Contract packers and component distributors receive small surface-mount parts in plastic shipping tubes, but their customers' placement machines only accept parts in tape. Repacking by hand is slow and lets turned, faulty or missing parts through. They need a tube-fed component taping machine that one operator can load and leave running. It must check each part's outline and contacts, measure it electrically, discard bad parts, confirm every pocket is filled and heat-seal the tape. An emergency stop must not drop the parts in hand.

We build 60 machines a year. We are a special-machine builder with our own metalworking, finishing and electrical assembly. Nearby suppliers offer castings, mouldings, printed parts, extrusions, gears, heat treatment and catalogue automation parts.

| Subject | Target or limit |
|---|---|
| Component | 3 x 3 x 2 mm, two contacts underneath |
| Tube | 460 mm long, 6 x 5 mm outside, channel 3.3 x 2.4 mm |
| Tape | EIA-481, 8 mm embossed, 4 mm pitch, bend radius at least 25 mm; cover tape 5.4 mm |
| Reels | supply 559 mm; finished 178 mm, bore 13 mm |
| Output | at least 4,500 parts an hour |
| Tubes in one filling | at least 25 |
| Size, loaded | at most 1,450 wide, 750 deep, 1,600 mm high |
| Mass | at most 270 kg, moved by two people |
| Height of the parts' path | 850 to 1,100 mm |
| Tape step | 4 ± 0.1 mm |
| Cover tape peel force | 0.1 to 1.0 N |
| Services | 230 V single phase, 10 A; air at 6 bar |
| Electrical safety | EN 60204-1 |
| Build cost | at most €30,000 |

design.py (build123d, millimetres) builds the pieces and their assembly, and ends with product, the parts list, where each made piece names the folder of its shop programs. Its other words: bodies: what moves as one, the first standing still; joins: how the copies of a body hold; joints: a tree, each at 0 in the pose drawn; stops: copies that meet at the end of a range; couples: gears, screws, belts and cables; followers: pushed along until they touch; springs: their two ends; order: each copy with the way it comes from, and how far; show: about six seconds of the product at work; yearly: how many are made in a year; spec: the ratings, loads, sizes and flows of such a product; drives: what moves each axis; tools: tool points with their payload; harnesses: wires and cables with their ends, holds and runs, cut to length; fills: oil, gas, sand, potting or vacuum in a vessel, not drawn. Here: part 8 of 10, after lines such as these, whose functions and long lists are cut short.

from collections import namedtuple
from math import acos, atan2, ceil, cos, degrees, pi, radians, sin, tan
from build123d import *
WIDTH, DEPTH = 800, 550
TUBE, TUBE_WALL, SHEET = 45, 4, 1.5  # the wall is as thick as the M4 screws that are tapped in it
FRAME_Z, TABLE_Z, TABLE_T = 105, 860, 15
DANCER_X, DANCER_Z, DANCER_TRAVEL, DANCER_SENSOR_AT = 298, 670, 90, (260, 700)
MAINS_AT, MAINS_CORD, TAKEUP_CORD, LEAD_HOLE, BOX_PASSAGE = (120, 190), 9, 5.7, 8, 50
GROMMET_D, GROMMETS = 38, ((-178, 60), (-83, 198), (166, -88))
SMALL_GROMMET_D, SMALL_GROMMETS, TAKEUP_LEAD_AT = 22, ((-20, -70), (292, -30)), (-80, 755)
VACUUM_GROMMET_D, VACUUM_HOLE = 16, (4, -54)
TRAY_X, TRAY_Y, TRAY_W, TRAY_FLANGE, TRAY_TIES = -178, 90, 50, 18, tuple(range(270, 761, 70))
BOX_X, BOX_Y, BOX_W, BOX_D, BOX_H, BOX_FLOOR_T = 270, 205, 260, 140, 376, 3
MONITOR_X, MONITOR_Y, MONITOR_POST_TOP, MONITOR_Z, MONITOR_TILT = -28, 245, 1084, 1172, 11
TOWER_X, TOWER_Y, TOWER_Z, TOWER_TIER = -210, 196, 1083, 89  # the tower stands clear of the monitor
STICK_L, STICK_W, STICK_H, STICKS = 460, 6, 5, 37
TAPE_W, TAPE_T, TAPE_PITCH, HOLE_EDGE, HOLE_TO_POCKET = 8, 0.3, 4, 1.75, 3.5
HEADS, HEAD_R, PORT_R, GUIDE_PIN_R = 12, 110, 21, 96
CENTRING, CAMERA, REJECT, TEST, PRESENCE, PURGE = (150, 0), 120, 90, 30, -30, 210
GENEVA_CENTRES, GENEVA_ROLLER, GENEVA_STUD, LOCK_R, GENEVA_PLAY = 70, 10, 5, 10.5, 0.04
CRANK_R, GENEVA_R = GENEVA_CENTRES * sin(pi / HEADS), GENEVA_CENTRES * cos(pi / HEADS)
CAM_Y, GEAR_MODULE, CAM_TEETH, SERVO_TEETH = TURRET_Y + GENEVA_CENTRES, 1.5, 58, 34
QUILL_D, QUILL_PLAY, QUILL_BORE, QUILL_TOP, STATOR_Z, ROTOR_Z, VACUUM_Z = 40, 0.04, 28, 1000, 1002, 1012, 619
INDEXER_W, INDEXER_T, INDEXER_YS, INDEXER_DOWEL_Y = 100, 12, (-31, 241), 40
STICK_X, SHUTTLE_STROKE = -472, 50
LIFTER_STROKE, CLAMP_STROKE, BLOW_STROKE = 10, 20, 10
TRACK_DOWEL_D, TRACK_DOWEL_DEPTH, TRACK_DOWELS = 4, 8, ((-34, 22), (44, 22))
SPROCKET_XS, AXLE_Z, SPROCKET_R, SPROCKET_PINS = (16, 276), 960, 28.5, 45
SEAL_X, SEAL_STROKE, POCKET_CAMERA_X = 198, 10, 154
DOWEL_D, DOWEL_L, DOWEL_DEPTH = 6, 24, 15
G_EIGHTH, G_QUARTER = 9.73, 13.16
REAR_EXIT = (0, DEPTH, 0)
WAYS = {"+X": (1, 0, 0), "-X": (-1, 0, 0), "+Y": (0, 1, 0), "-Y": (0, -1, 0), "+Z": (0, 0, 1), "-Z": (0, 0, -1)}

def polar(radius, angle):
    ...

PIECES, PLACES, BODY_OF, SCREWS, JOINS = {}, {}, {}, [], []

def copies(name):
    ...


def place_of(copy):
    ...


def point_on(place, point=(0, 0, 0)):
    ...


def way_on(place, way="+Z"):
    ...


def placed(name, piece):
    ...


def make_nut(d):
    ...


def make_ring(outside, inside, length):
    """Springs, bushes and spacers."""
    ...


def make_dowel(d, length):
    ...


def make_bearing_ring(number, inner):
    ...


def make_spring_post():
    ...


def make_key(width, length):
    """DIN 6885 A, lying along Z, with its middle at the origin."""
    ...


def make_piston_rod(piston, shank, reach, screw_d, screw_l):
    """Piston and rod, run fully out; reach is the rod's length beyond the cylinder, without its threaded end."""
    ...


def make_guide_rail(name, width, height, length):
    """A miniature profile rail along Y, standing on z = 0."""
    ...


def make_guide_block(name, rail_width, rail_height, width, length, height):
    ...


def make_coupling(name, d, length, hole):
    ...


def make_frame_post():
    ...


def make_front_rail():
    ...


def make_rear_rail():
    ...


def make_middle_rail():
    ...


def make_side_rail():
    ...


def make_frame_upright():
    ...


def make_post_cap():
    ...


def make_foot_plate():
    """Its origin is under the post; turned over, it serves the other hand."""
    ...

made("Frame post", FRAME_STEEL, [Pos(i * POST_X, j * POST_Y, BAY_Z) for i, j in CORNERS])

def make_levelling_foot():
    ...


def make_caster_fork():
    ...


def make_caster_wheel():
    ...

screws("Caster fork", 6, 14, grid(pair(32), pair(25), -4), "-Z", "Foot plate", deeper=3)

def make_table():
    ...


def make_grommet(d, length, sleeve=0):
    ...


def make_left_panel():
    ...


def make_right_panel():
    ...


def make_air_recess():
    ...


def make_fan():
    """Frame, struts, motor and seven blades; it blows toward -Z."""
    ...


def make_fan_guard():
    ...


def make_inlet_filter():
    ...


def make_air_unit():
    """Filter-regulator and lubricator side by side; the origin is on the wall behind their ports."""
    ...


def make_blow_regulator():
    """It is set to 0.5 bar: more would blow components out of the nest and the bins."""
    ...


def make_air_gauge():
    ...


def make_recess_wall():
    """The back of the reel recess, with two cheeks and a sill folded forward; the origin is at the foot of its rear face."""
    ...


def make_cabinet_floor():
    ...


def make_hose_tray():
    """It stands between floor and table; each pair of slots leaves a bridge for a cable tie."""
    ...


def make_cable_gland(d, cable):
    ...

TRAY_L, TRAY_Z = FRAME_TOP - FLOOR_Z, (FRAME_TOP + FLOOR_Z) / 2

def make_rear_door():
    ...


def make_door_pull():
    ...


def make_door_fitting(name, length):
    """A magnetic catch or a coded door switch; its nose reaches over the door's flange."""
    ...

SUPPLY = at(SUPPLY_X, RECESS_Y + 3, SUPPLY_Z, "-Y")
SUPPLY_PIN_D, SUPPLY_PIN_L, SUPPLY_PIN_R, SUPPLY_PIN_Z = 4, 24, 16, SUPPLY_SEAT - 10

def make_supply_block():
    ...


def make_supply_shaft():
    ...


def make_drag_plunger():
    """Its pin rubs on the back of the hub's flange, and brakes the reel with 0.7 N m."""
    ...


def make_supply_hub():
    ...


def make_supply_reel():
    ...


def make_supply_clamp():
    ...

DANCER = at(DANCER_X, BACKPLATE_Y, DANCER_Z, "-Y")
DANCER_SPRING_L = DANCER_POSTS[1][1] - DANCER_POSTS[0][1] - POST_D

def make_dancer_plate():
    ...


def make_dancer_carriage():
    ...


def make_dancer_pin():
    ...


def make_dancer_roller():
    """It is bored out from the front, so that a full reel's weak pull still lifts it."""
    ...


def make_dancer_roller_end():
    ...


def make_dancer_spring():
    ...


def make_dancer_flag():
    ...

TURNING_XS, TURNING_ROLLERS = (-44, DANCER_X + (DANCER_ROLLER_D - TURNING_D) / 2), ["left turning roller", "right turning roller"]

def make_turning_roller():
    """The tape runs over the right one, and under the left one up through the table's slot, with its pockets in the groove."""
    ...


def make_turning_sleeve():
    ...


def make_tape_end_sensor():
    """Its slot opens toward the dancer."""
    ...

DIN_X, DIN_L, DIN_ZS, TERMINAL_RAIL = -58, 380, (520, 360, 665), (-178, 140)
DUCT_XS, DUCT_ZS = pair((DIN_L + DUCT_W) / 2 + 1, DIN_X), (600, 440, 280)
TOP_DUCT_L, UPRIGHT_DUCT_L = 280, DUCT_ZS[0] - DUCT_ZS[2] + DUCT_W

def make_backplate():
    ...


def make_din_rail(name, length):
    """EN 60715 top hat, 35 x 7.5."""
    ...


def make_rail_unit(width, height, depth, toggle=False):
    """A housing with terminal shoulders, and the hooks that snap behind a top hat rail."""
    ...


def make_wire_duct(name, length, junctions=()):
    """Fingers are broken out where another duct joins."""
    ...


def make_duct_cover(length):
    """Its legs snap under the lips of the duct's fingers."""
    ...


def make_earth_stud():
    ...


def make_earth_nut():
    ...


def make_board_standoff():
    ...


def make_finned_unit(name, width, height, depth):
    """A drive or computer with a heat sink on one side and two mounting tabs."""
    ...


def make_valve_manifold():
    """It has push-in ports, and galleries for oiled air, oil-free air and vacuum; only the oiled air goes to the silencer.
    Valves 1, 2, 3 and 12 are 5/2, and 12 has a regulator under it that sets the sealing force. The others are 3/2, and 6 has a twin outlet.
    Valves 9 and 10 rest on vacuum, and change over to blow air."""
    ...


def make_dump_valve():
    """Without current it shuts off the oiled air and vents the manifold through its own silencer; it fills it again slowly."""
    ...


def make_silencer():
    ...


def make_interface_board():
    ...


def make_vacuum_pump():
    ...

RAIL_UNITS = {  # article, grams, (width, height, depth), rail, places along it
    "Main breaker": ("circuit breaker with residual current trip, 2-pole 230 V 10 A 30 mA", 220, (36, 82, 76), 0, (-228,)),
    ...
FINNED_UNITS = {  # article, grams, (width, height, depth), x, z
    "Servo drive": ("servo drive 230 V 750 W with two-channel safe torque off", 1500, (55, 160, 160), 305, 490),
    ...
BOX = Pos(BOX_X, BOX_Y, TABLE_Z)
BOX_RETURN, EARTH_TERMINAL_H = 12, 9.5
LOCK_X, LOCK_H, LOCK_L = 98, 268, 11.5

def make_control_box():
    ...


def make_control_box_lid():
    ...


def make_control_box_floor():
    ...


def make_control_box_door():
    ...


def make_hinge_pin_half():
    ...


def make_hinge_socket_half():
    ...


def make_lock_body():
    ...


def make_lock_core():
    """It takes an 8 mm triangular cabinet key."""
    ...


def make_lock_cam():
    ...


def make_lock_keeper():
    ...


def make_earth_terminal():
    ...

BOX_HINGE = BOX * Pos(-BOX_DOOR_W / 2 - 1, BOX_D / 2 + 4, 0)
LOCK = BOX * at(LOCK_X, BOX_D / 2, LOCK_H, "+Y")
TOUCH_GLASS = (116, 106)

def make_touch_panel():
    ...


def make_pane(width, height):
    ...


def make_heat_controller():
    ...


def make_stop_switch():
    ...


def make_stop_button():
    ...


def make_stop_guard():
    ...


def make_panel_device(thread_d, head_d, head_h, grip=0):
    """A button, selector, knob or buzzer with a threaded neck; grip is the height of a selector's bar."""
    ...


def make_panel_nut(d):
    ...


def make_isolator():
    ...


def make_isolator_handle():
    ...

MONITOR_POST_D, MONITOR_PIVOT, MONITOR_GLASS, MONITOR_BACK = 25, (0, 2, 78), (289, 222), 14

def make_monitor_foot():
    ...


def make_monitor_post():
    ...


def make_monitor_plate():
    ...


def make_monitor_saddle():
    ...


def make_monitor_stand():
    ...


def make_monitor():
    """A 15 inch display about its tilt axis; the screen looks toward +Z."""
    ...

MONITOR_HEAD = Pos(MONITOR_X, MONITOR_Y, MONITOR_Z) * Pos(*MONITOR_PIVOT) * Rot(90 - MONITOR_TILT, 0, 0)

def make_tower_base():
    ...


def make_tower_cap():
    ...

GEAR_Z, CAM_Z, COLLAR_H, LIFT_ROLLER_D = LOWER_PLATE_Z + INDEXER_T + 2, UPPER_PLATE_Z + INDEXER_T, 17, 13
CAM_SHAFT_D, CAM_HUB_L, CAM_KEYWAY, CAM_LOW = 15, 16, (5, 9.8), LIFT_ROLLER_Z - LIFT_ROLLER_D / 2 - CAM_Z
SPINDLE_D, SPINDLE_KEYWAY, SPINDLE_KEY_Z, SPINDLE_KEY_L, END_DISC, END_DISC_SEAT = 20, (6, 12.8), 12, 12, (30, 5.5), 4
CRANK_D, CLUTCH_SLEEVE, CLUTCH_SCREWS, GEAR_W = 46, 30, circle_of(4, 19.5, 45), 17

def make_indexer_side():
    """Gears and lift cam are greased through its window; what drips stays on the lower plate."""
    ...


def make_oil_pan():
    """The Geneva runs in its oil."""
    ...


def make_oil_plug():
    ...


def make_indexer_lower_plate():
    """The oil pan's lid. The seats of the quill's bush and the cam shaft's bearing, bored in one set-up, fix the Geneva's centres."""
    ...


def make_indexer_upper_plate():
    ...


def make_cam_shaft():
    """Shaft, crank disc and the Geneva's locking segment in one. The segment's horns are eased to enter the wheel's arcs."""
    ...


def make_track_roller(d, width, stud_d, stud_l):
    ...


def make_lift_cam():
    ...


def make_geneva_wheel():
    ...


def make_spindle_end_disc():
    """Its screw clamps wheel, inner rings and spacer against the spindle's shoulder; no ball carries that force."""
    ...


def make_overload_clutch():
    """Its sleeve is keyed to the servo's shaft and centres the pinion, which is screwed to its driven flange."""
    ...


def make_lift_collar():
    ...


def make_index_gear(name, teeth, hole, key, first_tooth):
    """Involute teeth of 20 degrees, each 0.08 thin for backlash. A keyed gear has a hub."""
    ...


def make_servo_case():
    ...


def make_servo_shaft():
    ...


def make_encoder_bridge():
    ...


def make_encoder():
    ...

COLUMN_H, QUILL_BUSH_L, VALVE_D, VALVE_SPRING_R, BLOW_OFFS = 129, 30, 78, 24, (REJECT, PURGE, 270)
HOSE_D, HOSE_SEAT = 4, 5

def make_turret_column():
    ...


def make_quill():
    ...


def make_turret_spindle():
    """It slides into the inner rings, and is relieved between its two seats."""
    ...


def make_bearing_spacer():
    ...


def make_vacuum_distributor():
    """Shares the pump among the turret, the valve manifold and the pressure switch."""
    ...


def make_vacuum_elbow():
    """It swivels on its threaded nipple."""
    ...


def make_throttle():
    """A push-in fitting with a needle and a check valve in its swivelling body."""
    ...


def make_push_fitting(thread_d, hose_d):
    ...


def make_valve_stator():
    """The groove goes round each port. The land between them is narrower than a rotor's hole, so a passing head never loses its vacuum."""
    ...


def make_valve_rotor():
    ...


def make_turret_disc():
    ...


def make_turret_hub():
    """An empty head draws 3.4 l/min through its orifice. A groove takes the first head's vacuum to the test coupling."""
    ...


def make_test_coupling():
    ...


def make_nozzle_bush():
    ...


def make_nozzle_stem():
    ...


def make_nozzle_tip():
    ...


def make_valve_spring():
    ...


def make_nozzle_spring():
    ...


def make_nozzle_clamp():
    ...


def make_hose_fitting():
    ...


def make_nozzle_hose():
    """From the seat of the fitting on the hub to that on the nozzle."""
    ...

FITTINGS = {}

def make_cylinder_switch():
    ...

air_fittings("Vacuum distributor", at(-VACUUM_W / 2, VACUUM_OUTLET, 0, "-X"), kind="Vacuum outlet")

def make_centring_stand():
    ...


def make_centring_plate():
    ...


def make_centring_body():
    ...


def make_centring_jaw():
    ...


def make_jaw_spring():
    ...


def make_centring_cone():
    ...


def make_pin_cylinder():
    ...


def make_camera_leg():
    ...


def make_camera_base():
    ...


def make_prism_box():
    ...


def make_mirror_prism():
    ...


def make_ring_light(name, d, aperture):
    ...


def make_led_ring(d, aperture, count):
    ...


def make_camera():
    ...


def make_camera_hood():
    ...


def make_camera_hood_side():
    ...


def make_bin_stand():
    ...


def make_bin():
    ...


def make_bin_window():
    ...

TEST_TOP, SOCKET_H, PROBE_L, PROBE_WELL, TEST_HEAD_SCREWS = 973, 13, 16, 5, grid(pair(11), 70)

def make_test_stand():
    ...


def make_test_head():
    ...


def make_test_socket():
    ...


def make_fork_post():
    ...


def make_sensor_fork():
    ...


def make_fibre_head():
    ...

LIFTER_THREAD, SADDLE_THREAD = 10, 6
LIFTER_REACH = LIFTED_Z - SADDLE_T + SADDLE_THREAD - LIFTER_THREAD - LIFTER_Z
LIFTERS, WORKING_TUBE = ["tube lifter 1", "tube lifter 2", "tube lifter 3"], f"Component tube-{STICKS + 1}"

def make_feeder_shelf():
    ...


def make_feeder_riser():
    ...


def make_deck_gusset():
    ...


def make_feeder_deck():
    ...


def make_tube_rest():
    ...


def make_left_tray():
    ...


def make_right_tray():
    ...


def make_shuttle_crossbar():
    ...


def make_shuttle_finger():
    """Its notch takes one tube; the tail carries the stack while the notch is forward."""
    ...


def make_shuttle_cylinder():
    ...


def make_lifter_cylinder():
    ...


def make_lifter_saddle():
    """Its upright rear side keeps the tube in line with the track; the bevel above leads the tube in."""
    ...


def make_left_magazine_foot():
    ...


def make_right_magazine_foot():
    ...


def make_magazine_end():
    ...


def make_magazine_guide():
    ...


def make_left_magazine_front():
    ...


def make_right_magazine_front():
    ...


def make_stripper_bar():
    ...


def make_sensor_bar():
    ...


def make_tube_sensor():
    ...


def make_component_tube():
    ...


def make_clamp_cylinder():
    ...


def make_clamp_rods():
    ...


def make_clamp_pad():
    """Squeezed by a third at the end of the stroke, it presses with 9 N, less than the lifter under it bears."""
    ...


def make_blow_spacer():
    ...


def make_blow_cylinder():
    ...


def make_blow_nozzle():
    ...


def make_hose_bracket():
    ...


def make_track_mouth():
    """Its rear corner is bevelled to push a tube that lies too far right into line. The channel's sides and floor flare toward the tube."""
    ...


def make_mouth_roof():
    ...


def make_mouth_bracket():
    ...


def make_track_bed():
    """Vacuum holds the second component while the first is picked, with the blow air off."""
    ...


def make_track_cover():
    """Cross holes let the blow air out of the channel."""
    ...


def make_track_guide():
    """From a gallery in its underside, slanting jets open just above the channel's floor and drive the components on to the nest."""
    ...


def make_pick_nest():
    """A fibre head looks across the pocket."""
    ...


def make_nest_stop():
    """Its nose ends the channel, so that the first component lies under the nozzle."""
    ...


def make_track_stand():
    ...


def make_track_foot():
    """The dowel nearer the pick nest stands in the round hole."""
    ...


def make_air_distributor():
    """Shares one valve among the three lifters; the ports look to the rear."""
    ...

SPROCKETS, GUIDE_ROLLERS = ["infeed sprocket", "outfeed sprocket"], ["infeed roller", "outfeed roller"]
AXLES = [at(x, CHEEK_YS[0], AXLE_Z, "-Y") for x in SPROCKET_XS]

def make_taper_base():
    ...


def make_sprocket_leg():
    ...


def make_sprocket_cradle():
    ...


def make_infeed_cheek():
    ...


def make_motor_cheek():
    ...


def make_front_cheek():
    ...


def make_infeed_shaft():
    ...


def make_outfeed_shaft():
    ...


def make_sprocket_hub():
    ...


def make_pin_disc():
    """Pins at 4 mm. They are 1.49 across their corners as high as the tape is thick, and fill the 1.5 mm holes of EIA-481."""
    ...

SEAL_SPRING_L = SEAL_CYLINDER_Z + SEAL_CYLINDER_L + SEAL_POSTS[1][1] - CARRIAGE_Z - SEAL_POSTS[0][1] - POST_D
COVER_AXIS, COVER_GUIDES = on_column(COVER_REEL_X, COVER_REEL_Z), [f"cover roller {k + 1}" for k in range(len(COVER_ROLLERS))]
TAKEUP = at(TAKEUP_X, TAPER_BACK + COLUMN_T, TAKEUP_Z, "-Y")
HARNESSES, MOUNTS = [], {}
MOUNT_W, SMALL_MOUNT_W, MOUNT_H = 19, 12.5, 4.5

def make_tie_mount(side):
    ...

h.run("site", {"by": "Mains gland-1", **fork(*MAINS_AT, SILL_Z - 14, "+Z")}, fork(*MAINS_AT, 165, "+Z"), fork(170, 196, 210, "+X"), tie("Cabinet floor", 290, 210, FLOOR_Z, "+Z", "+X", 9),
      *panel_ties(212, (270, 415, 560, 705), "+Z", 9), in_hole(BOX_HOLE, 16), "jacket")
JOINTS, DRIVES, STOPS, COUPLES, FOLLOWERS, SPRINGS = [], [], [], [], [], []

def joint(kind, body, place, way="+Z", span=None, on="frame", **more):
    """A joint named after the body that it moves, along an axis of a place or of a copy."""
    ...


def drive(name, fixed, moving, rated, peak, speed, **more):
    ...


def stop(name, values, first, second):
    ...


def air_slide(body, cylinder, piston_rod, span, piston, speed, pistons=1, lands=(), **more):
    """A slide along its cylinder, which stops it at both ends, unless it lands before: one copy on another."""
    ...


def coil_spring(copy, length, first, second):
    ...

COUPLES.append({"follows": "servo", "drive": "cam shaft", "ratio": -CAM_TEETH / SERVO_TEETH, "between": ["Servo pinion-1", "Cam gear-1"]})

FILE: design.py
for sprocket, roller, axle, place in zip(SPROCKETS, GUIDE_ROLLERS, AXLES, PLACES["Guide roller"]):
    joint("hinge", sprocket, axle, "-Z")
    joint("hinge", roller, place)
joint("slide", "tape", "Carrier tape-1", "+X", (0, 80 * TAPE_PITCH), comes_out=True)
drive(SPROCKETS[1], "Stepper case-1", "Stepper shaft-1", 1.5, 2.8, 720)
COUPLES.append({"follows": SPROCKETS[0], "drive": SPROCKETS[1], "between": copies("Tape pulley"), "belt": "Tape belt-1"})
COUPLES.append({"follows": "tape", "drive": SPROCKETS[1], "ratio": TAPE_PITCH * SPROCKET_PINS / 360, "between": ["Carrier tape-1", "Pin disc-2"]})
air_slide("seal head", "Seal cylinder-1", "Seal rod-1", (-SEAL_STROKE, TAPE_T), 12, 200, lands=("Seal shoe-1", "Tape track-1"))  # with tape in the track it lands at 0
coil_spring("Seal spring-1", SEAL_SPRING_L, "seal head", "frame")
for roller, place in zip(COVER_GUIDES, PLACES["Cover roller"]):
    joint("hinge", roller, place)
joint("hinge", "cover reel", COVER_AXIS, holds_by=["Cover brake shaft-1", "Cover brake-1"])
joint("hinge", "idler roller", "Idler roller-1")
joint("hinge", "takeup", TAKEUP, "-Z")
drive("takeup", "Takeup motor-1", "Takeup motor shaft-1", 0.1, 0.1, 180)

joint("hinge", "supply reel", SUPPLY)
joint("slide", "dancer", DANCER, "+Y", (0, DANCER_TRAVEL), holds_by="load")
coil_spring("Dancer spring-1", DANCER_SPRING_L, "frame", "dancer")
for roller, place in zip(TURNING_ROLLERS, PLACES["Turning roller"]):
    joint("hinge", roller, place)
joint("hinge", "dancer roller", "Dancer roller-1", on="dancer")
stop("dancer", (0, DANCER_TRAVEL), "Dancer pin-1", "Recess wall-1")

# The rear door stands on the lower rail, and four magnetic catches keep it upright. Every terminal behind it is shrouded, as EN 60204-1 asks of a door without a key
joint("slide", "rear door", "Rear door-1", "-Z", (0, 60), loose=True)
joint("hinge", "box door", BOX_HINGE, span=(0, 100), after={"door lock": 90}, holds_by="hand")
joint("hinge", "door lock", LOCK, span=(0, 90), on="box door", holds_by=["Lock core-1", "Lock body-1"])
joint("slide", "stop button", "Stop button-1", "-Z", (0, 4), holds_by=["Stop button-1", "Stop switch-1"])
joint("hinge", "isolator handle", "Isolator-1", span=(0, 90), holds_by=["Isolator handle-1", "Isolator-1"])
joint("hinge", "monitor", MONITOR_HEAD, "+X", (-5, MONITOR_TILT), holds_by=["Monitor-1", "Monitor stand-1"])

TAPE_STEP, DANCER_FLOAT, INDEX_ARC, INDEX_SCENES = 360 / SPROCKET_PINS, 15, 180 - 360 / HEADS, 20


def geneva_angle(cam):
    """How far the roller has turned the wheel at an angle of the cam shaft."""
    x, y = polar(CRANK_R, min(max(cam - 180, -INDEX_ARC / 2), INDEX_ARC / 2))
    return 180 / HEADS + degrees(atan2(y, GENEVA_CENTRES - x))


def index_scenes(done):
    """One turn of the cam shaft after so many: the turret goes on by a head, the tape by a pocket."""
    angles = [0, *(180 + INDEX_ARC * (k / INDEX_SCENES - 0.5) for k in range(INDEX_SCENES + 1)), 360]
    for last, cam in zip(angles, angles[1:]):
        turns = done + cam / 360
        yield {"move": {"cam shaft": 360 * turns, "turret": -360 / HEADS * done - geneva_angle(cam), SPROCKETS[1]: TAPE_STEP * turns, "takeup": 8 * turns, "cover reel": 2 * turns,
                        "dancer": DANCER_FLOAT + TAPE_PITCH * turns}, "seconds": 0.8 * (cam - last) / 360, "steady": True}


# ---------------------------------------------------------------- Order of assembly


def put(names, way=None, travel=0, own=False, **more):
    """Brings the named pieces in turn. "A + B" are the parts of one unit; own takes the way from each copy's place."""
    steps = []
    for unit in names.split(", "):
        batches = {}
        for parts in zip(*(copies(name) for name in unit.split(" + "))):
            source = way and tuple(way_on(place_of(parts[0]), way) if own else WAYS[way])
            batches.setdefault((source, parts[1:]), []).extend(parts)
        steps += [{"put": batch, **({"from": list(source), "travel": travel} if source else {}), **more} for (source, _), batch in batches.items()]
    return steps


def put_fittings(copy):
    return put(", ".join(FITTINGS[copy]), "+Z", 20, own=True)


def put_dowels(*numbers):
    return put(", ".join(f"Locating dowel-{k}" for k in numbers), "+Z", 40, own=True)


def put_bearing(number, k, way, travel):
    return put(f"Bearing {number} outer-{k} + Bearing {number} inner-{k}", way, travel)


def arrivals(steps):
    return {copy for step in steps for copy in step.get("put") or arrivals(step["steps"])}


def sequence(*stages):
    """Each screw goes in after the first stage that brings together what it joins, and each tie mount after its host."""
    steps = []
    for stage in stages:
        steps += stage
        there, lots = arrivals(steps), {}
        for s in SCREWS:
            if s.copy not in there and there >= {*s.through, s.tapped, s.against}:
                lots.setdefault((tuple(way_on(s.place)), s.length + s.sink + 1, s.leave), []).append(s.copy)
        for (source, travel, leave), lot in lots.items():
            steps.append({"put": lot, **({"path": [[travel * v for v in source], *leave]} if leave else {"from": list(source), "travel": travel})})
        mounts = {}
        for mount, host in MOUNTS.items():
            if host in there and mount not in there:
                mounts.setdefault(tuple(way_on(place_of(mount))), []).append(mount)
        steps += [{"put": lot, "from": list(source), "travel": 20} for source, lot in mounts.items()]
    return steps


def aside(name, way, travel, *stages, **more):
    """A group that is built on the bench and then brought in."""
    return [{"group": name, "steps": sequence(*stages)}, *put(f"@{name}", way, travel, **more)]


CABINET_ORDER = [
    put("Side rail-1"), put("Frame post-1, Frame post-2, Side rail-2", "-X", 60), put("Front rail, Rear rail, Middle rail", "+X", 60),
    put("Frame upright", "+Y", 450) + put("Earth stud-2", "-X", 20), put("Side rail-3, Side rail-4, Frame post-3, Frame post-4", "+X", 60), put("Post cap", "+Z", 30),
    put("Foot plate, Foot nut, Levelling foot, Caster fork + Caster wheel", "-Z", 150), put("Cabinet floor", "+Y", 450),
    put("Mains gland", "-Z", 20), put("Gland nut", "+Z", 20),
    aside("left panel", "-X", 150, put("Left panel"), put("Air recess, Fan guard-1, Fan guard-2, Fan", "+X", 130), put("Air unit + Air gauge", "-X", 130),
          put("Outlet fitting", path=[[0, -15, 0], [-130, 0, 0]]), put("Hose grommet", "+X", 20)),
    aside("right panel", "+X", 60, put("Right panel"), put("Fan guard-3, Fan guard-4, Inlet filter", "-X", 30), put("Takeup gland", "+X", 20), put("Takeup gland nut", "-X", 30)),
    # The rear bearing is pressed up to the shaft's head, then by its outer ring into the block. The front one follows under a sleeve on both rings, with the head on the anvil
    aside("supply spindle", "+Y", 650, put("Supply block"), aside("supply shaft", "+Y", 230, put("Supply shaft"), put_bearing("6001", 2, "-Y", 230)),
          put_bearing("6001", 1, "-Y", 200), put("Drag plunger", "+Y", 50)),
    aside("dancer slide", "+Y", 450, put("Dancer plate"), put("Lead grommet", "+Y", 20), put("Dancer rail + Dancer block, Spring post-1", "-Y", 30),
          aside("dancer carriage", "-Y", 30, put("Dancer carriage"), put("Spring post-2", "+Y", 20)), put("Dancer spring", "+X", 40)),
    aside("recess wall", "-Y", 200, put("Recess wall")), put("Dancer pin, Dancer flag", "-Y", 200),
    aside("supply hub", "-Y", 200, put("Supply hub"), put("Supply drive pin", "-Y", 50)), put("Tape end sensor", path=[[-15, 0, 0], [0, -200, 0]]),
    *(aside(f"turning roller {k}", "+Z", 60, put(f"Turning roller-{k}"), put(f"Turning sleeve-{k}", "-Y", 50)) for k in (1, 2)),
    aside("dancer roller", "-Y", 180, put("Dancer roller"), put("Dancer roller end", "-Y", 20), put_bearing("698", 1, "+Y", 20), put_bearing("698", 2, "-Y", 20)),
    aside("switchgear", "+Y", 450, put("Backplate") + put("Earth stud-1", "+Y", 20), put("DIN rail, Terminal rail, Wire duct, Top duct, Upright duct, Valve manifold, Vacuum pump", "+Y", 120),
          put("Dump valve", path=[[-8, 0, 0], [0, 120, 0]]), put("Silencer-1", path=[[8, 0, 0], [0, 120, 0]]),
          put(", ".join(["Silencer-2", "Board standoff", "Interface board", *RAIL_UNITS, *FINNED_UNITS]), "+Y", 180)),
    put("Blow regulator", path=[[20, 0, 0], REAR_EXIT]),
    aside("table", "+Z", 50, put("Table"), put("Table grommet, Small grommet, Vacuum grommet", "+Z", 20)),
]
INDEXER_ORDER = [
    aside("indexer", None, 0,
          put("Indexer lower plate"), put("Indexer bush", "-Z", 20), put_bearing("6002", 1, "-Z", 20), put("Cam shaft, Geneva roller", "-Z", 130), put("Cam key-1", "+X", 90),
          put("Cam gear", "+Z", 100), put("Indexer upper plate", "+Z", 80), put_bearing("6002", 2, "+Z", 80), put("Cam key-2", "+X", 90), put("Lift cam, Lift guide pin, Encoder coupling", "+Z", 80),
          aside("lift collar", "+Z", 60, put("Lift collar"), put("Ball bush", "+Z", 30), put("Lift roller", "+Y", 20)),
          aside("encoder", "+Z", 30, put("Encoder bridge"), put("Encoder + Encoder shaft", "+Z", 30)),
          put_dowels(1, 2), put("Indexer side-1", "-X", 40) + put("Indexer side-2", "+X", 40) + put_dowels(3, 4, 5, 6), path=[[0, 0, -50], [0, 200, 0], [0, 0, -10], [0, 250, 0]]),
    aside("turret column", "+Z", 30, put("Turret column"), put("Quill bush", "+Z", 40)),
    aside("quill", "+Z", 360, put("Quill"), put_bearing("6804", 1, "+Z", 20), put("Bearing spacer", "-Z", 330), put_bearing("6804", 2, "-Z", 20),
          put("Stator pin, Valve spring, Valve stator, Valve rotor", "+Z", 30), put("Turret spindle", "+Z", 400),
          put_fittings("Valve stator-1")),
    put("Spindle key", path=[[120, 0, 0], REAR_EXIT]), put("Geneva wheel, Spindle end disc", path=[[0, 0, -24], REAR_EXIT]),
    aside("oil pan", None, 0, put("Oil pan"), put("Oil plug", "-X", 20), path=[[0, 0, -27], REAR_EXIT]),
    aside("vacuum distributor", "+Y", DEPTH, put("Vacuum distributor"), put_fittings("Vacuum distributor-1")), put("Vacuum fitting", "+Y", DEPTH),
    aside("servo unit", None, 0, put("Servo case + Servo shaft"), aside("clutch", "+Z", 40, put("Overload clutch"), put("Servo pinion", "-Z", 30)), path=[[0, 0, -60], REAR_EXIT]),
]
STATION_ORDER = [
    put("Centring stand", "+Z", 200),
    *(aside(f"centring unit {k}", "+Z", 130, put(f"Centring plate-{k}"), put(f"Centring body-{k}", "+Z", 30), put(f"Pin cylinder-{k} + Pin cylinder rod-{k}", "-Z", 30),
            put_fittings(f"Pin cylinder-{k}"), put(f"Centring cone-{k}", "+Z", 30), *(put(f"Centring jaw-{n}, Jaw pin-{n}, Jaw spring-{n}", "+Z", 40, own=True) for n in range(4 * k - 3, 4 * k + 1))) for k in (1, 2)),
    put("Camera leg", "+Z", 200),
    aside("camera", "+Z", 130, put("Camera base"), put("Mirror prism, Camera", "+Z", 40),
          aside("prism box", "+Z", 40, put("Prism box"), put("Ring light + Ring light diodes", "+Z", 20))),
    put("Test stand, Fork post", "+Z", 200), put("Test head, Test socket, Test probe", "+Z", 130),
    aside("presence fork", "+Z", 80, put("Sensor fork"), put("Fibre head-1, Fibre head-2", "+Z", 20, own=True)),
]
FEEDER_ORDER = [
    aside("feeder base", "+Z", 200, put("Feeder shelf"), put("Feeder riser, Deck gusset", "+Z", 100),
          *(aside(f"lifter {k}", "+Z", 100, put(f"Lifter cylinder-{k} + Lifter rod-{k}"), put(f"Lifter rod nut-{k}", "+Z", 20), put_fittings(f"Lifter cylinder-{k}")) for k in (1, 2, 3)), put("Cylinder switch-3", path=[[0, 20, 0], [0, 0, 100]]),
          aside("air distributor", "+Z", 100, put("Air distributor"), put_fittings("Air distributor-1"))),
    aside("deck", "+Z", 130, put("Feeder deck"), put("Shuttle cylinder + Shuttle rod, Shuttle rail + Shuttle block", "-Z", 40), put("Shuttle crossbar", "-Y", 100),
          put_fittings("Shuttle cylinder-1"), put("Cylinder switch-1, Cylinder switch-2", "-Z", 40), put("Shuttle finger, Tube rest, Track mouth", "+Z", 60)),
    put(f"Lifter saddle, {WORKING_TUBE}", "+Z", 80), put("Left tray, Right tray", "-Y", 250),
    aside("left magazine", "+Z", 80, put("Left magazine foot"), put("Magazine end-1", "+Z", 30), put("Magazine guide-1, Magazine guide-2, Stripper bar", "+X", 40),
          put("Left magazine front", "-Y", 50), put("Blow spacer, Blow cylinder + Blow rod", "-Y", 50), put("Blow nozzle", "+X", 180), put(copies("Hose fitting")[-1], "+Z", 30, own=True),
          put("Clamp cylinder + Clamp rods", "-Y", 50), put("Clamp pad", "-Z", 30), put(", ".join(FITTINGS["Clamp cylinder-1"]), "-X", 60),
          put("Hose bracket", "-X", 40), put(", ".join(FITTINGS["Blow cylinder-1"]), "+Y", 120)),
    aside("right magazine", "+Z", 260, put("Right magazine foot"), put("Magazine end-2", "+Z", 30), put("Magazine guide-3, Magazine guide-4", "-X", 40),
          put("Right magazine front", "-Y", 30), put("Sensor bar", "-X", 40), put("Tube sensor", "-Y", 30)),
    put("Track dowel", "+Z", 360), aside("track stand", "+Z", 360, put("Track foot"), put("Track stand", "+Z", 30)),
    aside("track bed", "+Z", 260, put("Track bed"), put_fittings("Track bed-1")), put("Track cover, Track guide, Mouth roof, Mouth bracket, Fibre head-3", "+Z", 260),
    aside("pick nest", "+Z", 260, put("Pick nest"), put("Nest stop", "+Z", 20), put("Fibre head-4", "+Y", 20)),
    put("Bin stand, Bin magnet, Bin pin", "+Z", 360), *(aside(f"bin {k}", "+Z", 260, put(f"Bin-{k}"), put(f"Bin window-{k}", "+Z", 20, own=True)) for k in (1, 2)),
]
TAPER_ORDER = [
    put("Outrigger", "+X", 220),
    aside("sealing column", "+Z", 360, put("Column foot"), put("Column rib", "+Z", 30), put("Column plate", "-Y", 30), put("Seal rail + Seal block", "-Y", 30), put("Seal carriage", "-Y", 30),
          put("Cover pin, Cover roller, Brake spacer, Cover brake + Cover brake shaft, Cover hub", "-Y", 80)),
    put("Column washer", "+Z", 340),
    aside("tape transport", None, 0,
          put("Taper base"), put_dowels(7, 8), put("Sprocket leg, Track post, Sprocket cradle", "+Z", 100), put("Infeed cheek, Motor cheek, Stepper standoff", "+Y", 30),
          put_bearing("698", 3, "-Y", 80), put_bearing("698", 5, "-Y", 80),
          *(aside(f"sprocket {k}", "-Y", 110, put(shaft), put(f"Sprocket hub-{k}, Pin disc-{k}, Sprocket cheek-{k}", "-Y", 80), put(f"Tape pulley-{k}", "-Y", 40))
            for k, shaft in ((1, "Infeed shaft"), (2, "Outfeed shaft"))),
          put("Tape belt", in_place="wound"),  # it is endless, and is looped over the pulleys before the front cheeks go on
          put_bearing("698", 4, "-Y", 20), put_bearing("698", 6, "-Y", 20), put("Front cheek", "-Y", 20),
          put("Tape track", "+Z", 40),
          put("Carrier tape, Loading cover, Inspection cover, Exit cover, Exit strip, Tape finger", "+Z", 20),
          aside("pocket light", "+Z", 40, put("Pocket light bracket"), put("Pocket light + Pocket light diodes", "+Z", 20), put("Cover tape pin", "+Y", 40)),
          put("Belt guard", "+Z", 110),
          *(aside(f"tape guide {k}", way, 80, put(f"Guide arm-{k}"), put(f"Guide pin-{k}, Guide roller-{k}", "+Y", 30)) for k, way in ((1, "-X"), (2, "+X"))),
          put("Stepper coupling", "+Y", 50), path=[[0, 0, DOWEL_L / 2 + 1], [0, -240, 0]]),
    put("Stepper flange + Stepper case + Stepper end + Stepper shaft", "+Y", 400), put("Index disc", "+Y", 300),
    aside("slot sensor", "+X", 200, put("Slot sensor bracket"), put("Slot sensor", "-Y", 20), put("Slot sensor foot", "-Z", 20)),
    aside("sealing iron", None, 0, put("Seal ram"), put("Seal insulator", "-Z", 20),
          aside("heater", "-Z", 20, put("Heater block"), put("Seal shoe", "-Z", 20), put("Cartridge heater, Thermocouple, Thermal cut-out", "+Y", 40)), put("Heat shield", "-Y", 50), put("Lead arm", "+Y", 20),
          path=[[0, 0, 6], [0, -120, 0]], aside=dict.fromkeys(["Seal carriage-1", "Seal block-1", *(s.copy for s in SCREWS if s.tapped == "Seal block-1")], [0, 0, SEAL_STROKE])),
    aside("seal cylinder", None, 0, put("Seal cylinder + Seal rod"), put("Seal rod nut", "-Z", 20), put("Cylinder switch-4", "+Y", 20), path=[[0, 0, 8], [0, -120, 0]]),
    put("Seal bracket", path=[[0, 0, 8], [0, -120, 0]]), put(", ".join(FITTINGS["Seal cylinder-1"]), path=[[6, 0, 0], [0, -120, 0]]),
    put("Spring post-3, Spring post-4", path=[[8, 0, 0], [0, -120, 0]]), put("Seal spring", "-Y", 120),
    aside("takeup", "+Z", 100, put("Takeup bracket"), put("Idler arm", "-X", 20), put("Takeup motor + Takeup motor shaft", "+Y", 50),
          put("Torque limiter, Takeup arbor, Reel drive pin, Idler pin", "-Y", 90)),
    put("Idler roller", "-Y", 90),  # from the front, since the tape's end lies above it
]
HEAD_ORDER = [
    put("Disc dowel", "+Z", 30),
    aside("turret heads", None, 0, put("Turret disc"), put("Nozzle pin", "+Z", 30), put("Nozzle bush", "-Z", 30), put("Nozzle spring, Nozzle stem, Nozzle tip", "-Z", 60), put("Nozzle clamp", "+Z", 20),
          path=[[0, 0, 60], [-40, 60, 0], [0, 0, 200]]),
    put("Turret hub", "+Z", 200), put("Test coupling", "+Z", 200) + [{"put": copies("Hose fitting")[:-1], "from": [0, 0, 1], "travel": 200}] + put("Nozzle hose", "+Z", 200),
    aside("pocket camera", "-Y", 160, put("Pocket camera mount"), put("Pocket camera", "+Z", 120)),
]
CONTROLS_ORDER = [
    aside("control box", "+Z", 380, put("Control box"), put("Control box floor", "-Z", 20), put("Earth stud-3, Lock keeper, Control box lid", "+Z", 380), put("Earth terminal", "+Y", 160),
          put("Touch panel + Touch glass, Heat controller + Heat display, Stop guard, Stop switch + Stop button, Push button, Reset switch", "-Y", 100),
          put("Panel nut 16, Panel nut 22-1", "+Y", 160), put("Speed knob, Buzzer, Isolator + Isolator handle", "+X", 100),
          put("Panel nut 22-2, Panel nut 22-3", path=[[-45, 0, 0], REAR_EXIT])),
    put("Box grommet", path=[[0, 0, 30], REAR_EXIT]),
    put("Monitor foot, Tower base + Amber tier + Red tier + Tower cap", "+Z", 380), put("Monitor post, Monitor plate", "+Z", 500),
    aside("monitor", "+Z", 280, put("Monitor saddle"), put("Monitor stand + Monitor + Monitor glass", "+Z", 20)),
    put("Door catch, Door switch", "+Y", 80),
]
CLOSING_ORDER = [
    put("Top duct cover, Wire duct cover-2", "+Y", DEPTH), put("Wire duct cover-1", path=[[0, 72, 0], [0, 0, -30], REAR_EXIT]), put("Upright duct cover", path=[[0, 130, 0], [45, 0, 0], REAR_EXIT]),
    put("Earth nut-1", "+Y", 450), put("Earth nut-2", path=[[-20, 0, 0], [0, 0, 10], REAR_EXIT]), put("Earth nut-3", path=[[0, 0, 20], REAR_EXIT]),
    put("Hose tray", turn={"at": [TRAY_X, TRAY_Y, TRAY_Z], "axis": [1, 0, 0], "angle": 25}, path=[[0, 0, -20], REAR_EXIT]),
    aside("camera hood", None, 0, put("Camera hood"), put("Camera hood side", "-Y", 20, own=True), path=[[0, 0, 80], [*polar(400, CAMERA), 0]]),
    aside("box door", None, 0, put("Control box door"), put("Hinge socket half + Hinge pin half, Lock body + Lock core", "+Y", 30), put("Lock cam", "-Y", 20),
          turn={"at": point_on(BOX, (BOX_W / 2 - BOX_RETURN, BOX_D / 2 - LOCK_L, 0)), "axis": [0, 0, 1], "angle": -5}, path=[[-10, 0, 0], [0, 90, 0]]),
    aside("rear door", "+Y", 60, put("Rear door"), put("Door pull", "+Y", 40)),
]
LOADING_ORDER = [
    put("Supply reel, Supply clamp, Cover reel, Cover knob, Takeup reel, Reel retainer", "-Y", 180),
    put(", ".join(copies("Component tube")[:STICKS]), "+Z", 480),
]


if __name__ == "__main__":
    assembly = Compound(children=[
        *placed("Frame post", make_frame_post()),  # Frame post
        *placed("Front rail", make_front_rail()),  # Front rail
        *placed("Rear rail", make_rear_rail()),  # Rear rail
        *placed("Middle rail", make_middle_rail()),  # Middle rail
        *placed("Side rail", make_side_rail()),  # Side rail
        *placed("Frame upright", make_frame_upright()),  # Frame upright
        *placed("Post cap", make_post_cap()),  # Post cap
        *placed("Foot plate", make_foot_plate()),  # Foot plate
        *placed("Levelling foot", make_levelling_foot()),  # Levelling foot
        *placed("Foot nut", make_nut(16)),  # Foot nut
        *placed("Caster fork", make_caster_fork()),  # Caster fork
        *placed("Caster wheel", make_caster_wheel()),  # Caster wheel
        *placed("Table", make_table()),  # Table
        *placed("Table grommet", make_grommet(GROMMET_D, TABLE_T)),  # Table grommet
        *placed("Small grommet", make_grommet(SMALL_GROMMET_D, TABLE_T)),  # Small grommet
        *placed("Vacuum grommet", make_grommet(VACUUM_GROMMET_D, TABLE_T)),  # Vacuum grommet
        *placed("Hose grommet", make_grommet(16, 2 * SHEET)),  # Hose grommet
        *placed("Outlet fitting", make_push_fitting(G_QUARTER, 8)),  # Outlet fitting
        *placed("Blow regulator", make_blow_regulator()),  # Blow regulator
        *placed("Left panel", make_left_panel()),  # Left panel
        *placed("Right panel", make_right_panel()),  # Right panel
        *placed("Air recess", make_air_recess()),  # Air recess
        *placed("Fan", make_fan()),  # Fan
        *placed("Inlet filter", make_inlet_filter()),  # Inlet filter
        *placed("Fan guard", make_fan_guard()),  # Fan guard
        *placed("Air unit", make_air_unit()),  # Air unit
        *placed("Air gauge", make_air_gauge()),  # Air gauge
        *placed("Recess wall", make_recess_wall()),  # Recess wall
        *placed("Cabinet floor", make_cabinet_floor()),  # Cabinet floor
        *placed("Hose tray", make_hose_tray()),  # Hose tray
        *placed("Mains gland", make_cable_gland(20, MAINS_CORD)),  # Mains gland
        *placed("Gland nut", make_panel_nut(20)),  # Gland nut
        *placed("Takeup gland", make_cable_gland(16, TAKEUP_CORD)),  # Takeup gland
        *placed("Takeup gland nut", make_panel_nut(16)),  # Takeup gland nut
        *placed("Rear door", make_rear_door()),  # Rear door
        *placed("Door pull", make_door_pull()),  # Door pull
        *placed("Door catch", make_door_fitting("Door catch", 46)),  # Door catch
        *placed("Door switch", make_door_fitting("Door switch", 60)),  # Door switch
        *placed("Supply block", make_supply_block()),  # Supply block
        *placed("Drag plunger", make_drag_plunger()),  # Drag plunger
        *placed("Supply shaft", make_supply_shaft()),  # Supply shaft
        *placed("Supply hub", make_supply_hub()),  # Supply hub
        *placed("Supply drive pin", make_dowel(SUPPLY_PIN_D, SUPPLY_PIN_L)),  # Supply drive pin
        *placed("Supply reel", make_supply_reel()),  # Supply reel
        *placed("Supply clamp", make_supply_clamp()),  # Supply clamp
        *placed("Bearing 6001 outer", make_bearing_ring("6001", False)),  # Bearing 6001 outer
        *placed("Bearing 6001 inner", make_bearing_ring("6001", True)),  # Bearing 6001 inner
        *placed("Dancer plate", make_dancer_plate()),  # Dancer plate
        *placed("Lead grommet", make_grommet(LEAD_HOLE, 6, TUBE)),  # Lead grommet
        *placed("Dancer rail", make_guide_rail("Dancer rail", 9, 6.5, 140)),  # Dancer rail
        *placed("Dancer block", make_guide_block("Dancer block", 9, 6.5, 20, 29, 10)),  # Dancer block
        *placed("Dancer carriage", make_dancer_carriage()),  # Dancer carriage
        *placed("Dancer pin", make_dancer_pin()),  # Dancer pin
        *placed("Dancer roller", make_dancer_roller()),  # Dancer roller
        *placed("Dancer roller end", make_dancer_roller_end()),  # Dancer roller end
        *placed("Dancer flag", make_dancer_flag()),  # Dancer flag
        *placed("Dancer spring", make_dancer_spring()),  # Dancer spring
        *placed("Spring post", make_spring_post()),  # Spring post
        *placed("Turning sleeve", make_turning_sleeve()),  # Turning sleeve
        *placed("Turning roller", make_turning_roller()),  # Turning roller
        *placed("Tape end sensor", make_tape_end_sensor()),  # Tape end sensor
        *placed("Bearing 698 outer", make_bearing_ring("698", False)),  # Bearing 698 outer
        *placed("Bearing 698 inner", make_bearing_ring("698", True)),  # Bearing 698 inner
        *placed("Backplate", make_backplate()),  # Backplate
        *placed("DIN rail", make_din_rail("DIN rail", DIN_L)),  # DIN rail
        *placed("Terminal rail", make_din_rail("Terminal rail", TERMINAL_RAIL[1])),  # Terminal rail
        *placed("Wire duct", make_wire_duct("Wire duct", DIN_L)),  # Wire duct
        *placed("Top duct", make_wire_duct("Top duct", TOP_DUCT_L)),  # Top duct
        *placed("Upright duct", make_wire_duct("Upright duct", UPRIGHT_DUCT_L, [z - DUCT_ZS[1] for z in DUCT_ZS])),  # Upright duct
        *placed("Wire duct cover", make_duct_cover(DIN_L)),  # Wire duct cover
        *placed("Top duct cover", make_duct_cover(TOP_DUCT_L)),  # Top duct cover
        *placed("Upright duct cover", make_duct_cover(UPRIGHT_DUCT_L)),  # Upright duct cover
        *placed("Interface board", make_interface_board()),  # Interface board
        *placed("Board standoff", make_board_standoff()),  # Board standoff
        *placed("Earth stud", make_earth_stud()),  # Earth stud
        *placed("Earth nut", make_earth_nut()),  # Earth nut
        *placed("Tie mount", make_tie_mount(MOUNT_W)),  # Tie mount
        *placed("Small tie mount", make_tie_mount(SMALL_MOUNT_W)),  # Small tie mount
        *placed("Main breaker", make_rail_unit(*RAIL_UNITS["Main breaker"][2], toggle=True)),  # Main breaker
        *placed("Branch breaker", make_rail_unit(*RAIL_UNITS["Branch breaker"][2], toggle=True)),  # Branch breaker
        *placed("Contactor", make_rail_unit(*RAIL_UNITS["Contactor"][2])),  # Contactor
        *placed("Safety relay", make_rail_unit(*RAIL_UNITS["Safety relay"][2])),  # Safety relay
        *placed("Power supply", make_rail_unit(*RAIL_UNITS["Power supply"][2])),  # Power supply
        *placed("Solid state relay", make_rail_unit(*RAIL_UNITS["Solid state relay"][2])),  # Solid state relay
        *placed("Logic controller", make_rail_unit(*RAIL_UNITS["Logic controller"][2])),  # Logic controller
        *placed("Measuring module", make_rail_unit(*RAIL_UNITS["Measuring module"][2])),  # Measuring module
        *placed("Terminal strip", make_rail_unit(*RAIL_UNITS["Terminal strip"][2])),  # Terminal strip
        *placed("Fibre amplifier", make_rail_unit(*RAIL_UNITS["Fibre amplifier"][2])),  # Fibre amplifier
        *placed("Pressure switch", make_rail_unit(*RAIL_UNITS["Pressure switch"][2])),  # Pressure switch
        *placed("Servo drive", make_finned_unit("Servo drive", *FINNED_UNITS["Servo drive"][2])),  # Servo drive
        *placed("Stepper drive", make_finned_unit("Stepper drive", *FINNED_UNITS["Stepper drive"][2])),  # Stepper drive
        *placed("Vision computer", make_finned_unit("Vision computer", *FINNED_UNITS["Vision computer"][2])),  # Vision computer
        *placed("Valve manifold", make_valve_manifold()),  # Valve manifold
        *placed("Dump valve", make_dump_valve()),  # Dump valve
        *placed("Vacuum pump", make_vacuum_pump()),  # Vacuum pump
        *placed("Silencer", make_silencer()),  # Silencer
        *placed("Control box", make_control_box()),  # Control box
        *placed("Control box lid", make_control_box_lid()),  # Control box lid
        *placed("Control box floor", make_control_box_floor()),  # Control box floor
        *placed("Earth terminal", make_earth_terminal()),  # Earth terminal
        *placed("Box grommet", make_grommet(BOX_PASSAGE, BOX_FLOOR_T + TABLE_T)),  # Box grommet
        *placed("Lock keeper", make_lock_keeper()),  # Lock keeper
        *placed("Control box door", make_control_box_door()),  # Control box door
        *placed("Hinge pin half", make_hinge_pin_half()),  # Hinge pin half
        *placed("Hinge socket half", make_hinge_socket_half()),  # Hinge socket half
        *placed("Lock body", make_lock_body()),  # Lock body
        *placed("Lock core", make_lock_core()),  # Lock core
        *placed("Lock cam", make_lock_cam()),  # Lock cam
        *placed("Touch panel", make_touch_panel()),  # Touch panel
        *placed("Touch glass", make_pane(*TOUCH_GLASS)),  # Touch glass
        *placed("Heat controller", make_heat_controller()),  # Heat controller
        *placed("Heat display", make_pane(44, 29)),  # Heat display
        *placed("Stop guard", make_stop_guard()),  # Stop guard
        *placed("Stop switch", make_stop_switch()),  # Stop switch
        *placed("Stop button", make_stop_button()),  # Stop button
        *placed("Push button", make_panel_device(16, 20, 10)),  # Push button
        *placed("Reset switch", make_panel_device(16, 20, 12, 8)),  # Reset switch
        *placed("Speed knob", make_panel_device(22, 40, 30)),  # Speed knob
        *placed("Buzzer", make_panel_device(22, 44, 3)),  # Buzzer
        *placed("Panel nut 16", make_panel_nut(16)),  # Panel nut 16
        *placed("Panel nut 22", make_panel_nut(22)),  # Panel nut 22
        *placed("Isolator", make_isolator()),  # Isolator
        *placed("Isolator handle", make_isolator_handle()),  # Isolator handle
        *placed("Monitor foot", make_monitor_foot()),  # Monitor foot
        *placed("Monitor post", make_monitor_post()),  # Monitor post
        *placed("Monitor plate", make_monitor_plate()),  # Monitor plate
        *placed("Monitor saddle", make_monitor_saddle()),  # Monitor saddle
        *placed("Monitor stand", make_monitor_stand()),  # Monitor stand
        *placed("Monitor", make_monitor()),  # Monitor
        *placed("Monitor glass", make_pane(*MONITOR_GLASS)),  # Monitor glass
        *placed("Tower base", make_tower_base()),  # Tower base
        *placed("Amber tier", make_ring(50, 44, TOWER_TIER)),  # Amber tier
        *placed("Red tier", make_ring(50, 44, TOWER_TIER)),  # Red tier
        *placed("Tower cap", make_tower_cap()),  # Tower cap
        *placed("Indexer side", make_indexer_side()),  # Indexer side
        *placed("Indexer lower plate", make_indexer_lower_plate()),  # Indexer lower plate
        *placed("Indexer upper plate", make_indexer_upper_plate()),  # Indexer upper plate
        *placed("Locating dowel", make_dowel(DOWEL_D, DOWEL_L)),  # Locating dowel
        *placed("Oil pan", make_oil_pan()),  # Oil pan
        *placed("Oil plug", make_oil_plug()),  # Oil plug
        *placed("Cam shaft", make_cam_shaft()),  # Cam shaft
        *placed("Lift cam", make_lift_cam()),  # Lift cam
        *placed("Geneva roller", make_track_roller(GENEVA_ROLLER, 8, GENEVA_STUD, 7)),  # Geneva roller
        *placed("Cam key", make_key(5, 12)),  # Cam key
        *placed("Cam gear", make_index_gear("Cam gear", CAM_TEETH, CAM_SHAFT_D, 5, 90)),  # Cam gear
        *placed("Servo pinion", make_index_gear("Servo pinion", SERVO_TEETH, CLUTCH_SLEEVE, 0, 90 + 180 / SERVO_TEETH)),  # Servo pinion
        *placed("Overload clutch", make_overload_clutch()),  # Overload clutch
        *placed("Servo case", make_servo_case()),  # Servo case
        *placed("Servo shaft", make_servo_shaft()),  # Servo shaft
        *placed("Encoder bridge", make_encoder_bridge()),  # Encoder bridge
        *placed("Encoder", make_encoder()),  # Encoder
        *placed("Encoder shaft", make_dowel(6, 31)),  # Encoder shaft
        *placed("Encoder coupling", make_coupling("Encoder coupling", 16, 20, 6)),  # Encoder coupling
        *placed("Bearing 6002 outer", make_bearing_ring("6002", False)),  # Bearing 6002 outer
        *placed("Bearing 6002 inner", make_bearing_ring("6002", True)),  # Bearing 6002 inner
        *placed("Turret column", make_turret_column()),  # Turret column
        *placed("Quill bush", make_ring(QUILL_D + 4, QUILL_D, QUILL_BUSH_L)),  # Quill bush
        *placed("Indexer bush", make_ring(QUILL_D + 4, QUILL_D, INDEXER_T)),  # Indexer bush
        *placed("Quill", make_quill()),  # Quill
        *placed("Lift collar", make_lift_collar()),  # Lift collar
        *placed("Lift roller", make_track_roller(LIFT_ROLLER_D, 9, 5, 8)),  # Lift roller
        *placed("Ball bush", make_ring(15, 8.03, COLLAR_H)),  # Ball bush
        *placed("Lift guide pin", make_dowel(8, 60)),  # Lift guide pin
        *placed("Turret spindle", make_turret_spindle()),  # Turret spindle
        *placed("Bearing spacer", make_bearing_spacer()),  # Bearing spacer
        *placed("Geneva wheel", make_geneva_wheel()),  # Geneva wheel

        *placed("Spindle key", make_key(6, SPINDLE_KEY_L)),  # Spindle key
        *placed("Spindle end disc", make_spindle_end_disc()),  # Spindle end disc
        *placed("Vacuum distributor", make_vacuum_distributor()),  # Vacuum distributor
        *placed("Vacuum fitting", make_push_fitting(G_EIGHTH, 8)),  # Vacuum fitting
        *placed("Valve stator", make_valve_stator()),  # Valve stator
        *placed("Air fitting", make_push_fitting(5, HOSE_D)),  # Air fitting
        *placed("Exhaust throttle", make_throttle()),  # Exhaust throttle
        *placed("Supply throttle", make_throttle()),  # Supply throttle
        *placed("Vacuum outlet", make_push_fitting(5, 6)),  # Vacuum outlet
        *placed("Vacuum elbow", make_vacuum_elbow()),  # Vacuum elbow
        *placed("Cylinder switch", make_cylinder_switch()),  # Cylinder switch
        *placed("Valve spring", make_valve_spring()),  # Valve spring
        *placed("Stator pin", make_dowel(3, 12)),  # Stator pin
        *placed("Valve rotor", make_valve_rotor()),  # Valve rotor
        *placed("Turret disc", make_turret_disc()),  # Turret disc
        *placed("Disc dowel", make_dowel(4, 12)),  # Disc dowel
        *placed("Turret hub", make_turret_hub()),  # Turret hub
        *placed("Test coupling", make_test_coupling()),  # Test coupling
        *placed("Nozzle bush", make_nozzle_bush()),  # Nozzle bush
        *placed("Nozzle stem", make_nozzle_stem()),  # Nozzle stem
        *placed("Nozzle tip", make_nozzle_tip()),  # Nozzle tip
        *placed("Nozzle spring", make_nozzle_spring()),  # Nozzle spring
        *placed("Nozzle clamp", make_nozzle_clamp()),  # Nozzle clamp
        *placed("Nozzle pin", make_dowel(3, 20)),  # Nozzle pin
        *placed("Hose fitting", make_hose_fitting()),  # Hose fitting
        *placed("Nozzle hose", make_nozzle_hose()),  # Nozzle hose
        *placed("Bearing 6804 outer", make_bearing_ring("6804", False)),  # Bearing 6804 outer
        *placed("Bearing 6804 inner", make_bearing_ring("6804", True)),  # Bearing 6804 inner
        *placed("Centring stand", make_centring_stand()),  # Centring stand
        *placed("Centring plate", make_centring_plate()),  # Centring plate
        *placed("Centring body", make_centring_body()),  # Centring body
        *placed("Pin cylinder", make_pin_cylinder()),  # Pin cylinder
        *placed("Pin cylinder rod", make_piston_rod(6, 4, 13, 3, 5)),  # Pin cylinder rod
        *placed("Centring cone", make_centring_cone()),  # Centring cone
        *placed("Centring jaw", make_centring_jaw()),  # Centring jaw
        *placed("Jaw pin", make_dowel(2, 14)),  # Jaw pin
        *placed("Jaw spring", make_jaw_spring()),  # Jaw spring
        *placed("Camera leg", make_camera_leg()),  # Camera leg
        *placed("Camera base", make_camera_base()),  # Camera base
        *placed("Prism box", make_prism_box()),  # Prism box
        *placed("Camera hood", make_camera_hood()),  # Camera hood
        *placed("Camera hood side", make_camera_hood_side()),  # Camera hood side
        *placed("Mirror prism", make_mirror_prism()),  # Mirror prism
        *placed("Camera", make_camera()),  # Camera
        *placed("Ring light", make_ring_light("Ring light", 48, 26)),  # Ring light
        *placed("Ring light diodes", make_led_ring(48, 26, 18)),  # Ring light diodes
        *placed("Bin stand", make_bin_stand()),  # Bin stand
        *placed("Bin", make_bin()),  # Bin
        *placed("Bin window", make_bin_window()),  # Bin window
        *placed("Bin magnet", make_ring(10, 0, 3)),  # Bin magnet
        *placed("Bin pin", make_dowel(3, 8)),  # Bin pin
        *placed("Test stand", make_test_stand()),  # Test stand
        *placed("Test head", make_test_head()),  # Test head
        *placed("Test socket", make_test_socket()),  # Test socket
        *placed("Test probe", make_dowel(1, PROBE_L)),  # Test probe
        *placed("Fork post", make_fork_post()),  # Fork post
        *placed("Sensor fork", make_sensor_fork()),  # Sensor fork
        *placed("Fibre head", make_fibre_head()),  # Fibre head
        *placed("Feeder shelf", make_feeder_shelf()),  # Feeder shelf
        *placed("Feeder riser", make_feeder_riser()),  # Feeder riser
        *placed("Deck gusset", make_deck_gusset()),  # Deck gusset
        *placed("Feeder deck", make_feeder_deck()),  # Feeder deck
        *placed("Tube rest", make_tube_rest()),  # Tube rest
        *placed("Left tray", make_left_tray()),  # Left tray
        *placed("Right tray", make_right_tray()),  # Right tray
        *placed("Shuttle rail", make_guide_rail("Shuttle rail", 18, 6, 110)),  # Shuttle rail
        *placed("Shuttle block", make_guide_block("Shuttle block", 18, 6, 30, 39, 12)),  # Shuttle block
        *placed("Shuttle crossbar", make_shuttle_crossbar()),  # Shuttle crossbar
        *placed("Shuttle finger", make_shuttle_finger()),  # Shuttle finger
        *placed("Shuttle cylinder", make_shuttle_cylinder()),  # Shuttle cylinder
        *placed("Shuttle rod", make_piston_rod(16, 8, SHUTTLE_STROKE + 6, 6, 9)),  # Shuttle rod
        *placed("Lifter cylinder", make_lifter_cylinder()),  # Lifter cylinder
        *placed("Lifter rod", make_piston_rod(6, 4, LIFTER_REACH, 3, LIFTER_THREAD)),  # Lifter rod
        *placed("Lifter rod nut", make_nut(3)),  # Lifter rod nut
        *placed("Lifter saddle", make_lifter_saddle()),  # Lifter saddle
        *placed("Left magazine foot", make_left_magazine_foot()),  # Left magazine foot
        *placed("Right magazine foot", make_right_magazine_foot()),  # Right magazine foot
        *placed("Magazine end", make_magazine_end()),  # Magazine end
        *placed("Magazine guide", make_magazine_guide()),  # Magazine guide
        *placed("Left magazine front", make_left_magazine_front()),  # Left magazine front
        *placed("Right magazine front", make_right_magazine_front()),  # Right magazine front
        *placed("Stripper bar", make_stripper_bar()),  # Stripper bar
        *placed("Sensor bar", make_sensor_bar()),  # Sensor bar
        *placed("Tube sensor", make_tube_sensor()),  # Tube sensor
        *placed("Component tube", make_component_tube()),  # Component tube
        *placed("Clamp cylinder", make_clamp_cylinder()),  # Clamp cylinder
        *placed("Clamp rods", make_clamp_rods()),  # Clamp rods
        *placed("Clamp pad", make_clamp_pad()),  # Clamp pad
        *placed("Blow spacer", make_blow_spacer()),  # Blow spacer
        *placed("Blow cylinder", make_blow_cylinder()),  # Blow cylinder
        *placed("Blow rod", make_piston_rod(12, 6, BLOW_STROKE + 1, 3, 3)),  # Blow rod
        *placed("Blow nozzle", make_blow_nozzle()),  # Blow nozzle
        *placed("Hose bracket", make_hose_bracket()),  # Hose bracket
        *placed("Air distributor", make_air_distributor()),  # Air distributor
        *placed("Track mouth", make_track_mouth()),  # Track mouth
        *placed("Mouth roof", make_mouth_roof()),  # Mouth roof
        *placed("Mouth bracket", make_mouth_bracket()),  # Mouth bracket
        *placed("Track bed", make_track_bed()),  # Track bed
        *placed("Track cover", make_track_cover()),  # Track cover
        *placed("Track guide", make_track_guide()),  # Track guide
        *placed("Pick nest", make_pick_nest()),  # Pick nest
        *placed("Nest stop", make_nest_stop()),  # Nest stop
        *placed("Track foot", make_track_foot()),  # Track foot
        *placed("Track dowel", make_dowel(TRACK_DOWEL_D, 12)),  # Track dowel
        *placed("Track stand", make_track_stand()),  # Track stand
        *placed("Taper base", make_taper_base()),  # Taper base
        *placed("Sprocket leg", make_sprocket_leg()),  # Sprocket leg
        *placed("Sprocket cradle", make_sprocket_cradle()),  # Sprocket cradle
        *placed("Infeed cheek", make_infeed_cheek()),  # Infeed cheek
        *placed("Motor cheek", make_motor_cheek()),  # Motor cheek
        *placed("Front cheek", make_front_cheek()),  # Front cheek
        *placed("Infeed shaft", make_infeed_shaft()),  # Infeed shaft
        *placed("Outfeed shaft", make_outfeed_shaft()),  # Outfeed shaft
        *placed("Sprocket hub", make_sprocket_hub()),  # Sprocket hub
        *placed("Pin disc", make_pin_disc()),  # Pin disc
